# Flat vacuum suction cup for sheet handling

**Who needs it, and why**
- Builders of vacuum lifters and robot grippers, who pick oily sheet metal and smooth boards from a stack.
- They want a low cup that holds the sheet firmly, without swing.

**Lifting**
- 33 kg per cup at −0.6 bar, with the sheet level and at rest.
- Safety factor of 2 against letting go.
- Theoretical holding force (vacuum times sealed area) of at least 660 N. The cup's structure must bear the same load.

**The work**
- The cup must seal within a clear area 145 mm across.
- Sheet may bow towards the cup, to a radius of 300 mm.
- Mild steel sheet 1 mm thick must not be left dented.
- Surfaces carry drawing oil and cutting fluid.

**Size and mass**
- At most 30 mm high, unloaded.
- At most 250 g.

**Connections**
- Centre: the lifter's male G1/4 fitting (ISO 228-1), with 12 mm of thread and a flat gasket 19 mm across. It carries the cup. The hose has a 9 mm bore, which the cup's port must not throttle.
- A second G1/4 connection for a vacuum switch that seals in its thread. It is delivered closed, with nothing above the mounting face.
- Pump, check valve and release valve belong to the lifter.

**Service**
- The surface that touches the work wears. The user must be able to renew it by hand, without glue or a press.

**Making**
- 5,000 a year.
- The maker is a machine shop with its own rubber press. Its lathes have no face-grooving tools.

The designer's answer:

## What the sheet asks of the cup

The payload weighs 33 × 9.81 = 324 N, and a factor of 2 makes that 648 N. The 660 N target at 0.06 N/mm² needs 11,000 mm² under vacuum, a circle of 118 mm.

Two demands come from the sheet itself:

- **Bow.** Across a 125 mm circle, a 300 mm radius falls away by 62.5² / (2 × 300) = 6.5 mm. The sealing edge must reach that far below whatever stops the sheet.
- **Denting.** Over an open 125 mm cup, 1 mm sheet held only at its edge sees about 1.24 × 0.06 × 62.5² / 1² = 290 MPa. Mild steel yields near 200 MPa, so the sheet needs support inside the seal.

## One wide lip, a soft ring and a stiff back

| Choice | Option | Result at the brief's limits |
|---|---|---|
| Sealing area | Four small cups | Each needs 59.2 mm. Together they fill a 143 mm circle, and pass 145 mm once each lip spreads by 1 mm |
| | Bellows cup | 14 mm of metal and 3 mm of floor and pads leave 13 mm for fold and lip, and the sheet can swing |
| | **One flat lip, 125 mm** | 12,272 mm² × 0.06 = 736 N |
| Rubber to metal | Bonded | The user cannot renew the rubber |
| | Clamp ring and screws | More pieces, and screw holes to seal |
| | **Ring buttoned over a flange** | Meant to come off by hand |
| Inside the lip | Open chamber | Dents thin sheet |
| | Pads within a closed inner lip | Once seated, only 85 mm is surely on vacuum: 340 N against 324 N |
| | **Pads within a vented inner lip** | The full 125 mm stays on vacuum |

## The lip and its stroke

The lip's underside slopes at 26° and its top at 31°, so it thins from about 3 mm at the end of its root blend to 1.4 mm at the edge. The thin edge follows the sheet, and a 7 mm blend joins the root to the neck.

The inner lip's tip lies 7.5 mm above the sealing edge, which covers the 6.5 mm of bow. Flat sheet meets it 1 mm before the pads, so it lands softly.

Laid flat, the sloping underside measures 19 / cos 26° = 21.1 mm. The edge therefore spreads to about 2 × (43.5 + 21.1) = 129 mm.

## Keeping the outer room on vacuum

Four vents cross the inner lip, each 1.5 mm wide. Their roofs lie 0.5 mm above the pads' faces, so a way through remains when the pads bear. They line up with the four channels that run through to the centre port.

Four rows of pads stand 1 mm proud of the floor, parted by 6 mm channels. The widest unsupported strip of sheet is then about 22 mm, between inner lip and flattened edge: 0.75 × 0.06 × 22² / 1² = 22 MPa.

With the sheet seated, the four centre channels give 4 × 6 × 1 = 24 mm², less than the hose's 64 mm². The chamber has been emptied of most of its air by then.

## Buttoning rubber onto metal

The disc's flange is 79 mm across, to reach over the outermost pads at 78.8 mm. The ring's pocket is moulded 0.6 mm a side smaller and seals by hugging the flange.

A ridge on the flange leans over a groove at 76°. The collar reaches over the ridge and hangs a hook into that groove. As moulded, the hook's rounded foot lies 0.4 mm a side behind the ridge's mouth. To go on, the collar's 63 mm bore stretches over 79 mm, which is 25 %.

If all 660 N went through the ridge:

- **Flange**, 5.2 mm thick with a 6.9 mm lever: 660 × 6.9 / (π × 62.4) / (5.2² / 6) = 5 MPa.
- **Collar**, 3.1 mm thick over the ridge: 660 / (π × 73.4 × 3.1) = 0.9 MPa in shear.

Strength does not set the disc's thickness. The fitting does: 14 mm leaves 13 mm of threaded hole under a 1 mm gasket seat.

In the middle, a rubber boss snaps over a hub with a 0.8 mm barb and holds the floor up. I estimate 20 N to press it on wet and 13 N to pull it off, both to be tested.

A 6 mm rubber key stands 25 mm off centre in a 6.2 mm keyway. Its 0.1 mm of play a side allows 0.23° of turn. The floor's 15 mm hole stays clear of the second port's 14 mm mouth up to 1.3°.

## Two ports in a 61 mm top

The second port lies 22 mm off centre, which leaves 4 mm between its mouth and the gasket seat, and 1 mm of wall to the hub's recess. Its mouth ends 0.7 mm inside the top's chamfer. A gasket has no land there, so this port must seal in the thread. A headless plug with a parallel thread closes it, 0.5 mm below the top. It is turned to that depth, and its sealant seals and locks it there. A taper plug bites after anything from 4.7 to 7.3 mm of thread, so one 8 mm long could stand 3.3 mm proud. A counterbore to hide it would take as much thread from the switch.

## Pieces, materials and processes

| Piece | Material | Process | What it asks of the shape |
|---|---|---|---|
| Support disc | Aluminium 6061-T6 | Turned from bar, then milled and tapped | The ridge's groove has a 6.2 mm mouth for a 6 mm dovetail cutter. The cutter for the barb enters by the keyway |
| Sealing ring | NBR, 55 Shore A | Compression moulded | Side halves free the neck's groove. The collar stretches 28 % off the core |
| Plug, G1/4 × 8 | Brass, nickel plated | Bought | 6 mm hexagon socket |

NBR stands up to the oils. A steel disc of the same 47 cm³ would weigh 370 g and break the mass limit alone. A die-cast disc would still need both undercuts and both threads cut, so at 5,000 a year bar is the simpler start. Without face-grooving tools, both face grooves go to the mill.

The mould parts at the lip's outer rim, 1.2 mm above the sealing edge, which keeps flash off the seal.

## Assembly and renewal

1. Screw in the plug from above, to 0.5 mm below the top. It comes coated with sealant, which must set before the test.
2. Wet the collar and boss with soapy water.
3. Hook the collar over the flange on the key's side, swing the ring up and stretch it over the far side. Press the hook home all round.
4. Turn the ring until the key drops in, then press the boss onto the hub.
5. Test on a smooth plate at −0.6 bar.

To renew the ring, the user peels it off downwards. The disc can stay on the lifter if fingers can reach the collar. There are no cables, and the only hose is the lifter's.

## Check against the brief

- **Theoretical force, 660 N:** met, 736 N.
- **Structure at 660 N:** met by the disc, 5 MPa against a yield of about 240. Not shown for the collar: 0.9 MPa exceeds the shear modulus of such rubber, about 0.8 MPa, so it would strain far. Its stretch under load must be worked out before release, and the collar thickened if it can slip. The collar's grip on the ridge is to be tested.
- **33 kg with a factor of 2:** missed by estimate. On paper 660 / 324 = 2.04, but I expect the soft lip to peel at about 455 N on oily sheet and 500 N on dry, a factor of 1.4 to 1.5. For a true 2, allot 455 / (2 × 9.81) = 23 kg, or 15 kg when lifting at 5 m/s². Pull tests must confirm this. As drawn, a 33 kg load could drop. A cup that holds 648 N on oily sheet would measure about 125 × √(648 / 455) = 149 mm, too wide for the clear area, so before release the buyer must choose: these lower loads, or more room for a larger cup.
- **Without swing:** not shown. The pads back the sheet, but its tilt under a side load has to be measured.
- **Clear area, 145 mm:** met, about 130 mm with the lip flat.
- **Bow to 300 mm radius:** the stroke covers it, 7.5 mm against 6.5. The seal is to be tested.
- **No dents in 1 mm sheet:** met by calculation for flat sheet, 22 MPa. Bowed sheet will probably miss, and is to be tested: pressing a 300 mm radius fully flat would take 210,000 × 0.5 / 300 = 350 MPa, above yield. A question for the buyer, to be settled before release: may the lifter take such thin sheet at a lower vacuum, which holds less weight?
- **Oil:** met by the choice of NBR.
- **Height, 30 mm:** met, 25.5 mm.
- **Mass, 250 g:** met, about 200 g.
- **Centre connection:** met. The 13 mm hole takes the 12 mm of thread, and the seat's flat, 19.7 mm across, the 19 mm gasket. The thread and the 15 mm floor hole are both wider than the 9 mm hose.
- **Second connection:** met, closed by the plug. A quarter turn moves it by 1.337 / 4 = 0.33 mm, so it is easily set below the top, and the test on a smooth plate shows whether its sealant holds. The port takes no gasketed fitting.
- **Renewal by hand:** no glue or press. The effort is to be tested, and the boss must go on wet.
- **No face-grooving tools:** met, as both face grooves admit a 6 mm cutter.
- **5,000 a year:** not shown. Cycle times on mill and rubber press are still to be worked out.

One more hazard remains open. The vented inner lip is no second seal. If the outer lip is torn or overhangs an edge, the cup leaks. With the sheet seated, the vents pass air through only 4 × 1.5 × 0.5 = 3 mm², so a strong pump can hide the leak from the vacuum switch. The lifter must pause its pump before each lift, and refuse if the vacuum falls. The buyer has yet to confirm that it can.

design.py (build123d, millimetres) builds the pieces and their assembly, and ends with product, the parts list, where each made piece names the folder of its shop programs. Its other words: bodies: what moves as one, the first standing still; joins: how the copies of a body hold; joints: a tree, each at 0 in the pose drawn; holds_by: the pair that keeps a setting, or hand, or load; order: each copy with the way it comes from, and how far; show: about six seconds of the product at work; flexes: a piece that bends as the hinge; part_of: the larger machine; carries: the load of its use; yearly: how many are made in a year; spec: the ratings, loads, sizes and flows of such a product; turn: leaves its place by turning; tools: tool points with their payload.

FILE: design.py
"""Flat vacuum suction plate, 125 mm: a nitrile sealing ring buttoned over an aluminium support disc."""

import math

from build123d import *


# Main sizes
LIP_D = 125  # the edge that meets the work
INNER_LIP_D = 85
HEIGHT = 25.5
STROKE = 7.5  # until the inner lip meets the work
PORT_OFFSET = 22

# Ratings
VACUUM_BAR = 0.6
HOLDING_FORCE = 660
# The payload is half of that, at rest on level work. The soft lip peels sooner, at 455 N on oily sheet and 500 N on dry,
# so the true margin is 1.4 to 1.5. For a margin of 2 the host allots 23 kg to a plate at rest, and 15 kg when it lifts at 5 m/s2.
PAYLOAD_KG = 33
HOSE_BORE = 9

# Both ports: G1/4 female, ISO 228-1
THREAD_D = 13.157
THREAD_PITCH = 1.337
PORT_MOUTH_D = 14

# Support disc; its heights count from its underside
DISC_T = 14  # the second port's thread runs right through
DISC_Z = HEIGHT - DISC_T
TOP_D = 61
TOP_CHAMFER = 0.8
SEAT_D = 22  # takes the gasket of a G1/4 fitting; its flank slopes at 45 degrees
SEAT_DEPTH = 1
EDGE_BREAK = 0.3
SEAT_CORNER_R = 0.4
FLANGE_D = 79
FLANGE_CHAMFER = 0.8  # leads the flange under the collar
RIDGE_H = 10.4
RIDGE_R = 0.5
GROOVE_H = 6.4  # floor of the groove behind the ridge
GROOVE_W = 6.2  # mouth of that groove, wide enough to admit a 6 mm dovetail cutter
DOVETAIL_ANGLE = 76  # the ridge leans over the collar's hook
STEP_D = 60  # outside this the underside is relieved for the step in the rubber floor
STEP_H = 1.2
HUB_D = 18.2  # over its barb
LEAD_ANGLE = 30  # of the cones on hub and rubber boss, which start the snap
HUB_LEAD = 1.3  # height of the hub's cone
BARB = 0.8  # square shoulder behind that cone
BARB_H = 1.5
RECESS_D = 28.8  # leaves 1 mm of wall beside the second port's thread
RECESS_DEPTH = 4
RECESS_STEP_D = 36  # lets the membrane flex, and vents the recess into the second port
RECESS_STEP_DEPTH = 0.6

# A key on the ring's floor stands in a keyway of the disc, and keeps the off-centre hole under the second port
KEY_D = 6
KEY_H = 3
KEY_LEAD = 1
KEY_OFFSET = 25  # along x, over an air channel, where no pad needs backing
KEYWAY_W = 6.2  # runs out from the hub, and so also admits the 6 mm cutter for the barb
KEYWAY_END = 25.5  # centre of its round end

# Sealing ring; its heights count from the lip's edge
LIP_RIM_D = 126.3  # upper corner of the lip's blunt edge
LIP_RIM_Z = 1.2
LIP_UNDER_ANGLE = 26  # flatter than the top, so the lip thins toward its edge
LIP_TOP_ANGLE = 31
LIP_ROOT_D = 87
LIP_BLEND_R = 7
INNER_LIP_FOOT_D = 81
NECK_D = 86.6
RIB_ZS = (17.2, 16.1, 15)  # three fine ribs round the neck
RIB_R = 0.7
RIB_H = 0.15
NECK_GROOVE_D = 85.2
NECK_GROOVE_Z = (18.2, 19.8)
COLLAR_D = 87.4
COLLAR_TOP_D = 86
COLLAR_Z = 25
COLLAR_R = 2.8
COLLAR_BORE_D = 63
HUG = 0.6  # the pocket is moulded smaller than the flange by so much a side, and seals on it
HOOK_PLAY = 0.4  # eases the ridge in behind the hook, and closes as the flange stretches the collar
RELIEF_D = 80.4  # a round groove at the foot of the pocket, which leaves a wall of 3.6
RELIEF_H = 2.8  # its roof slopes at 45 degrees, so that it strips off the core
RELIEF_R = 0.9
SOFT_R = 0.5
FINE_R = 0.25
FLOOR_Z = 9.5  # underside of the floor, between the pads
MEMBRANE_D = (25.8, 35.6)
MEMBRANE_DEPTH = 0.6
BOSS_D = 24.4  # stands inside the pocket, round the centre hole
BOSS_H = 3.4
BOSS_LEAD = 1.3  # height of the boss's cone, whose mouth is 0.5 a side wider than the hub's flat end
BEAD_PLAY = 0.2  # between the boss's bead and the barb
OVERTRAVEL = 0.5  # room under the hub's end, so that the bead can be pushed past the barb
HUB_HUG = 0.2  # the bead is moulded smaller than the hub's neck by so much a side
HOLE_D = 15

# Support pads; each row is (inner radius, outer radius, number)
PAD_Z = 8.5
CENTRE_PADS = (5.5, 12.7, 4)  # the centre hole trims them
NARROW_PADS = (18, 20.8, 8)
MIDDLE_PADS = (22.6, 28, 8)
BROAD_PADS = (32, 39.4, 8)
CHANNEL_W = 6
PAD_CORNER_R = 1

# Vents through the inner lip keep the room under the outer lip on vacuum once the inner lip lies on the work
VENTS = 4  # in line with the channels that run through to the centre port
VENT_W = 1.5  # stays open when the lip is squeezed
VENT_Z = 9  # the roof: above the pads' faces, and short of the outer lip's root

# Plug for the second port: G1/4 male, ISO 228-1. It is turned to its depth, and its sealant seals and locks it there
PLUG_L = 8
PLUG_CHAMFER = 0.8
PLUG_KEY = 6  # hexagon key, ISO 2936
PLUG_MOUTH_D = 7.2
PLUG_KEY_DEPTH = 5
PLUG_SUNK = 0.5

LIP_ROOT_Z = (LIP_D - LIP_ROOT_D) / 2 * math.tan(math.radians(LIP_UNDER_ANGLE))
NECK_FOOT_Z = LIP_RIM_Z + (LIP_RIM_D - NECK_D) / 2 * math.tan(math.radians(LIP_TOP_ANGLE))
BLEND_TOP_Z = NECK_FOOT_Z + LIP_BLEND_R * math.tan(math.radians(90 - LIP_TOP_ANGLE) / 2)
LEAN = 1 / math.tan(math.radians(DOVETAIL_ANGLE))
DOVETAIL_CHAMFER = EDGE_BREAK * (1 + LEAN)  # width of the 45 degree lead-in on a leaning flank
RIDGE_D = TOP_D + 2 * GROOVE_W  # inside the ridge
RIDGE_FOOT_D = RIDGE_D + 2 * LEAN * (RIDGE_H - GROOVE_H)
HUB_NECK_D = HUB_D - 2 * BARB
LEAD_SLOPE = math.tan(math.radians(LEAD_ANGLE))
BEAD_Z = DISC_Z + BARB_H + BEAD_PLAY
KEYWAY_START = (HUB_D + KEYWAY_W) / 2 + 0.1


def rounded_outline(corners):
    """A closed half section through corners (r, z) or (r, z, fillet radius)."""
    with BuildSketch() as section:
        Polygon(*[c[:2] for c in corners], align=None)
        for r, z, radius in [c for c in corners if len(c) == 3]:
            fillet(section.vertices().sort_by_distance((r, z, 0))[0], radius)
    return section.sketch


def neck_radius(z):
    """The neck's radius at height z, where it may already flare into the lip."""
    drop = max(BLEND_TOP_Z - z, 0)
    return NECK_D / 2 + LIP_BLEND_R - math.sqrt(LIP_BLEND_R**2 - drop**2)


def ring_section():
    """Half section of the sealing ring, without its pads and holes."""
    groove_low, groove_high = NECK_GROOVE_Z
    membrane_in, membrane_out = (size / 2 for size in MEMBRANE_D)
    pocket_r, bead_r, step_z = FLANGE_D / 2 - HUG, HUB_NECK_D / 2 - HUB_HUG, DISC_Z + STEP_H
    return rounded_outline([
        # floor, thinned to a membrane round the centre boss
        (0, FLOOR_Z),
        (membrane_in, FLOOR_Z),
        (membrane_in, FLOOR_Z + MEMBRANE_DEPTH, SOFT_R),
        (membrane_out, FLOOR_Z + MEMBRANE_DEPTH, SOFT_R),
        (membrane_out, FLOOR_Z),
        # inner lip
        (INNER_LIP_FOOT_D / 2, FLOOR_Z, SOFT_R),
        (INNER_LIP_D / 2 - FINE_R, STROKE, FINE_R),
        (INNER_LIP_D / 2 + FINE_R, STROKE, FINE_R),
        # outer lip
        (LIP_ROOT_D / 2, LIP_ROOT_Z, SOFT_R),
        (LIP_D / 2, 0),
        (LIP_RIM_D / 2, LIP_RIM_Z),
        (NECK_D / 2, NECK_FOOT_Z, LIP_BLEND_R),
        # neck and collar
        (NECK_D / 2, groove_low, FINE_R),
        (NECK_GROOVE_D / 2, groove_low, FINE_R),
        (NECK_GROOVE_D / 2, groove_high, FINE_R),
        (COLLAR_D / 2, groove_high, SOFT_R),
        (COLLAR_TOP_D / 2, COLLAR_Z, COLLAR_R),
        (COLLAR_BORE_D / 2, COLLAR_Z, SOFT_R),
        # hook, which hangs behind the disc's ridge
        (COLLAR_BORE_D / 2, DISC_Z + GROOVE_H, SOFT_R),
        (RIDGE_FOOT_D / 2 - HOOK_PLAY, DISC_Z + GROOVE_H, SOFT_R),
        (RIDGE_D / 2 - HOOK_PLAY, DISC_Z + RIDGE_H, SOFT_R),
        # pocket
        (pocket_r, DISC_Z + RIDGE_H, SOFT_R),
        (pocket_r, step_z + RELIEF_H, SOFT_R),
        (RELIEF_D / 2, step_z + RELIEF_H - (RELIEF_D / 2 - pocket_r), RELIEF_R),
        (RELIEF_D / 2, step_z, RELIEF_R),
        (STEP_D / 2 + STEP_H, step_z, SOFT_R),
        (STEP_D / 2, DISC_Z, FINE_R),
        # centre boss, whose bead snaps behind the hub's barb and holds the floor up
        (BOSS_D / 2, DISC_Z, SOFT_R),
        (BOSS_D / 2, DISC_Z + BOSS_H, SOFT_R),
        (bead_r + LEAD_SLOPE * BOSS_LEAD, DISC_Z + BOSS_H, FINE_R),
        (bead_r, DISC_Z + BOSS_H - BOSS_LEAD, FINE_R),
        (bead_r, BEAD_Z, FINE_R),
        (HUB_D / 2, BEAD_Z, FINE_R),
        (HUB_D / 2, DISC_Z - OVERTRAVEL, SOFT_R),
        (0, DISC_Z - OVERTRAVEL),
    ])


def pad_row(inner, outer, count):
    """A ring of pads, parted by straight air channels."""
    with BuildSketch() as row:
        Circle(outer)
        Circle(inner, mode=Mode.SUBTRACT)
        with PolarLocations(0, count // 2, angular_range=180):
            Rectangle(LIP_D, CHANNEL_W, mode=Mode.SUBTRACT)
        fillet(row.vertices(), PAD_CORNER_R)
    return row.sketch


def make_sealing_ring():
    section = ring_section()
    rows = [pad_row(*row) for row in (CENTRE_PADS, NARROW_PADS, MIDDLE_PADS, BROAD_PADS)]
    with BuildPart() as ring:
        with BuildSketch(Plane.XZ):
            add(section)
            with Locations(*[(neck_radius(z) + RIB_H - RIB_R, z) for z in RIB_ZS]):
                Circle(RIB_R)
        revolve(axis=Axis.Z)
        with BuildSketch(Plane.XY.offset(FLOOR_Z)):
            add(rows)
        extrude(amount=PAD_Z - FLOOR_Z)
        fillet(ring.faces().filter_by(Plane.XY).filter_by_position(Axis.Z, PAD_Z, PAD_Z).edges(), SOFT_R)
        with Locations((0, 0, DISC_Z), (0, PORT_OFFSET, DISC_Z)):
            Hole(HOLE_D / 2, DISC_Z - PAD_Z)
        with BuildSketch(Plane.XY.offset(DISC_Z)):
            with Locations((KEY_OFFSET, 0)):
                Circle(KEY_D / 2)
        extrude(amount=KEY_H)
        chamfer(ring.edges(Select.LAST).group_by(Axis.Z)[-1], KEY_LEAD)
        with BuildSketch(*[Plane.YZ.rotated((0, 0, 360 / VENTS * i)).offset(INNER_LIP_FOOT_D / 2) for i in range(VENTS)]):
            with Locations((0, STROKE)):
                RectangleRounded(VENT_W, 2 * (VENT_Z - STROKE), SOFT_R)
        extrude(amount=(LIP_ROOT_D - INNER_LIP_FOOT_D) / 2, mode=Mode.SUBTRACT)
    return ring.part


def disc_section():
    """Half section of the support disc, without its ports."""
    seat_z = DISC_T - SEAT_DEPTH
    return rounded_outline([
        # barbed hub in a stepped recess
        (0, 0),
        (HUB_D / 2 - LEAD_SLOPE * HUB_LEAD, 0),
        (HUB_D / 2, HUB_LEAD),
        (HUB_D / 2, BARB_H),
        (HUB_NECK_D / 2, BARB_H),
        (HUB_NECK_D / 2, RECESS_DEPTH),
        (RECESS_D / 2, RECESS_DEPTH),
        (RECESS_D / 2, RECESS_STEP_DEPTH),
        (RECESS_STEP_D / 2, RECESS_STEP_DEPTH),
        (RECESS_STEP_D / 2, 0),
        # flange
        (STEP_D / 2, 0),
        (STEP_D / 2 + STEP_H, STEP_H),
        (FLANGE_D / 2 - FLANGE_CHAMFER, STEP_H),
        (FLANGE_D / 2, STEP_H + FLANGE_CHAMFER),
        # ridge and groove
        (FLANGE_D / 2, RIDGE_H, RIDGE_R),
        (RIDGE_D / 2 + DOVETAIL_CHAMFER, RIDGE_H),
        (RIDGE_D / 2 + LEAN * EDGE_BREAK, RIDGE_H - EDGE_BREAK),
        (RIDGE_FOOT_D / 2, GROOVE_H),
        (TOP_D / 2, GROOVE_H),
        # top and gasket seat
        (TOP_D / 2, DISC_T - TOP_CHAMFER),
        (TOP_D / 2 - TOP_CHAMFER, DISC_T),
        (SEAT_D / 2, DISC_T),
        (SEAT_D / 2 - SEAT_DEPTH, seat_z, SEAT_CORNER_R),
        (0, seat_z),
    ])


def make_support_disc():
    section = disc_section()
    with BuildPart() as disc:
        with BuildSketch(Plane.XZ):
            add(section)
        revolve(axis=Axis.Z)
        with BuildSketch():
            with Locations(((KEYWAY_START + KEYWAY_END) / 2, 0)):
                SlotCenterToCenter(KEYWAY_END - KEYWAY_START, KEYWAY_W)
        extrude(amount=RECESS_DEPTH, mode=Mode.SUBTRACT)
        for y, top in ((0, DISC_T - SEAT_DEPTH), (PORT_OFFSET, DISC_T)):
            with Locations(Pos(0, y, top), Pos(0, y, 0) * Rot(180, 0, 0)):
                CounterSinkHole(THREAD_D / 2, PORT_MOUTH_D / 2, counter_sink_angle=90)
    return disc.part


def make_plug():
    with BuildPart() as plug:
        Cylinder(THREAD_D / 2, PLUG_L, align=(Align.CENTER, Align.CENTER, Align.MAX))
        chamfer(plug.edges().filter_by(GeomType.CIRCLE), PLUG_CHAMFER)
        with BuildSketch():
            RegularPolygon(PLUG_KEY / 2, 6, major_radius=False)
        extrude(amount=-PLUG_KEY_DEPTH, mode=Mode.SUBTRACT)
        CounterSinkHole(PLUG_KEY / 2 - EDGE_BREAK, PLUG_MOUTH_D / 2, PLUG_KEY_DEPTH, counter_sink_angle=120)
    return plug.part


if __name__ == "__main__":
    assembly = Compound(children=[
        Location((0, 0, DISC_Z)) * make_support_disc(),  # Support disc-1
        Location((0, 0, 0)) * make_sealing_ring(),  # Sealing ring-1
        Location((0, PORT_OFFSET, HEIGHT - PLUG_SUNK)) * make_plug(),  # Plug-1
    ])

product = {
    "name": "Flat vacuum suction plate 125 mm, NBR, G1/4",
    "yearly": 5000,  # an estimate for this one size
    "part_of": "vacuum lifter or robot gripper",
    "pieces": {
        "Support disc": {"folder": "support_disc", "material": "aluminium 6061-T6", "finish": "aluminium"},
        "Sealing ring": {"folder": "sealing_ring", "material": "rubber NBR", "finish": "#a2abaf rubber"},
        "Plug": {"bought": "headless hexagon socket plug G1/4 x 8, parallel thread, coated with locking thread sealant", "material": "brass", "finish": "nickel", "grams": 7,
                 "threads": [{"male": True, "d": THREAD_D, "pitch": THREAD_PITCH, "from": [0, 0, 0], "to": [0, 0, -PLUG_L]}]},
    },
    # The ring bends between the two bodies: its lip's edge stays on the work, and its collar, floor and pads go down with the disc
    "bodies": {"lip": ["Sealing ring-1"], "plate": ["Support disc-1", "Plug-1"]},
    # The collar is buttoned over the flange like a tyre on its rim, and seals and carries the load.
    # The wetted boss snaps over the hub's barb with 20 N, and holds the floor up against 13 N (8 at the loosest of ISO 3302-1 M3).
    "joins": [["Sealing ring-1", "Support disc-1", "snap"]],
    # Nothing slides: the air outside flattens the lip, which spreads to 130 mm and springs back when vented.
    # The work ends the stroke at the inner lip, and that gives 1 mm more until the pads bear
    "joints": [
        {"name": "stroke", "type": "slide", "on": "lip", "moves": "plate", "at": [0, 0, STROKE / 2], "axis": [0, 0, -1], "range": [0, STROKE],
         "flexes": "Sealing ring-1", "holds_by": "load"},
    ],
    # There are no drives, cables or boards. Vacuum, check valve and release valve belong to the host.
    # The air presses on lip and collar as well as on the disc
    "carries": [{"on": ["Support disc-1"], "newtons": HOLDING_FORCE}],
    "tools": [{"on": "Support disc-1", "at": [0, 0, STROKE], "payload_kg": PAYLOAD_KG}],
    "order": [
        {"put": ["Support disc-1"]},
        {"put": ["Plug-1"], "from": [0, 0, 1], "travel": 15},
        # The wetted collar is hooked over the flange on the key's side, swung up and stretched 25 % over the far side.
        # It is home when it lies level, just below the disc's top. Still wet, it is turned until the key drops in, and the boss is pressed on.
        {"put": ["Sealing ring-1"], "turn": {"at": [FLANGE_D / 2, 0, DISC_Z + RIDGE_H], "axis": [0, -1, 0], "angle": 20}, "from": [1, 0, -1], "travel": 30},
    ],
    "show": 2 * [
        {"move": {"stroke": STROKE}, "seconds": 1.2},
        {"move": {"stroke": STROKE}, "seconds": 0.8},
        {"move": {"stroke": 0}, "seconds": 1},
    ],
    "spec": {
        "size": [LIP_RIM_D, LIP_RIM_D, HEIGHT],
        "grams": 200,
        "mates": [["Support disc-1", "G1/4"]],
        "loads": [{"on": "Support disc-1", "newtons": HOLDING_FORCE, "way": [0, 0, 1], "at": [0, 0, HEIGHT - SEAT_DEPTH]}],
        "flows": [{"of": "air", "bar": -VACUUM_BAR, "in": [0, 0, PAD_Z], "out": [0, 0, HEIGHT - 2 * SEAT_DEPTH], "bore": HOSE_BORE}],
    },
}
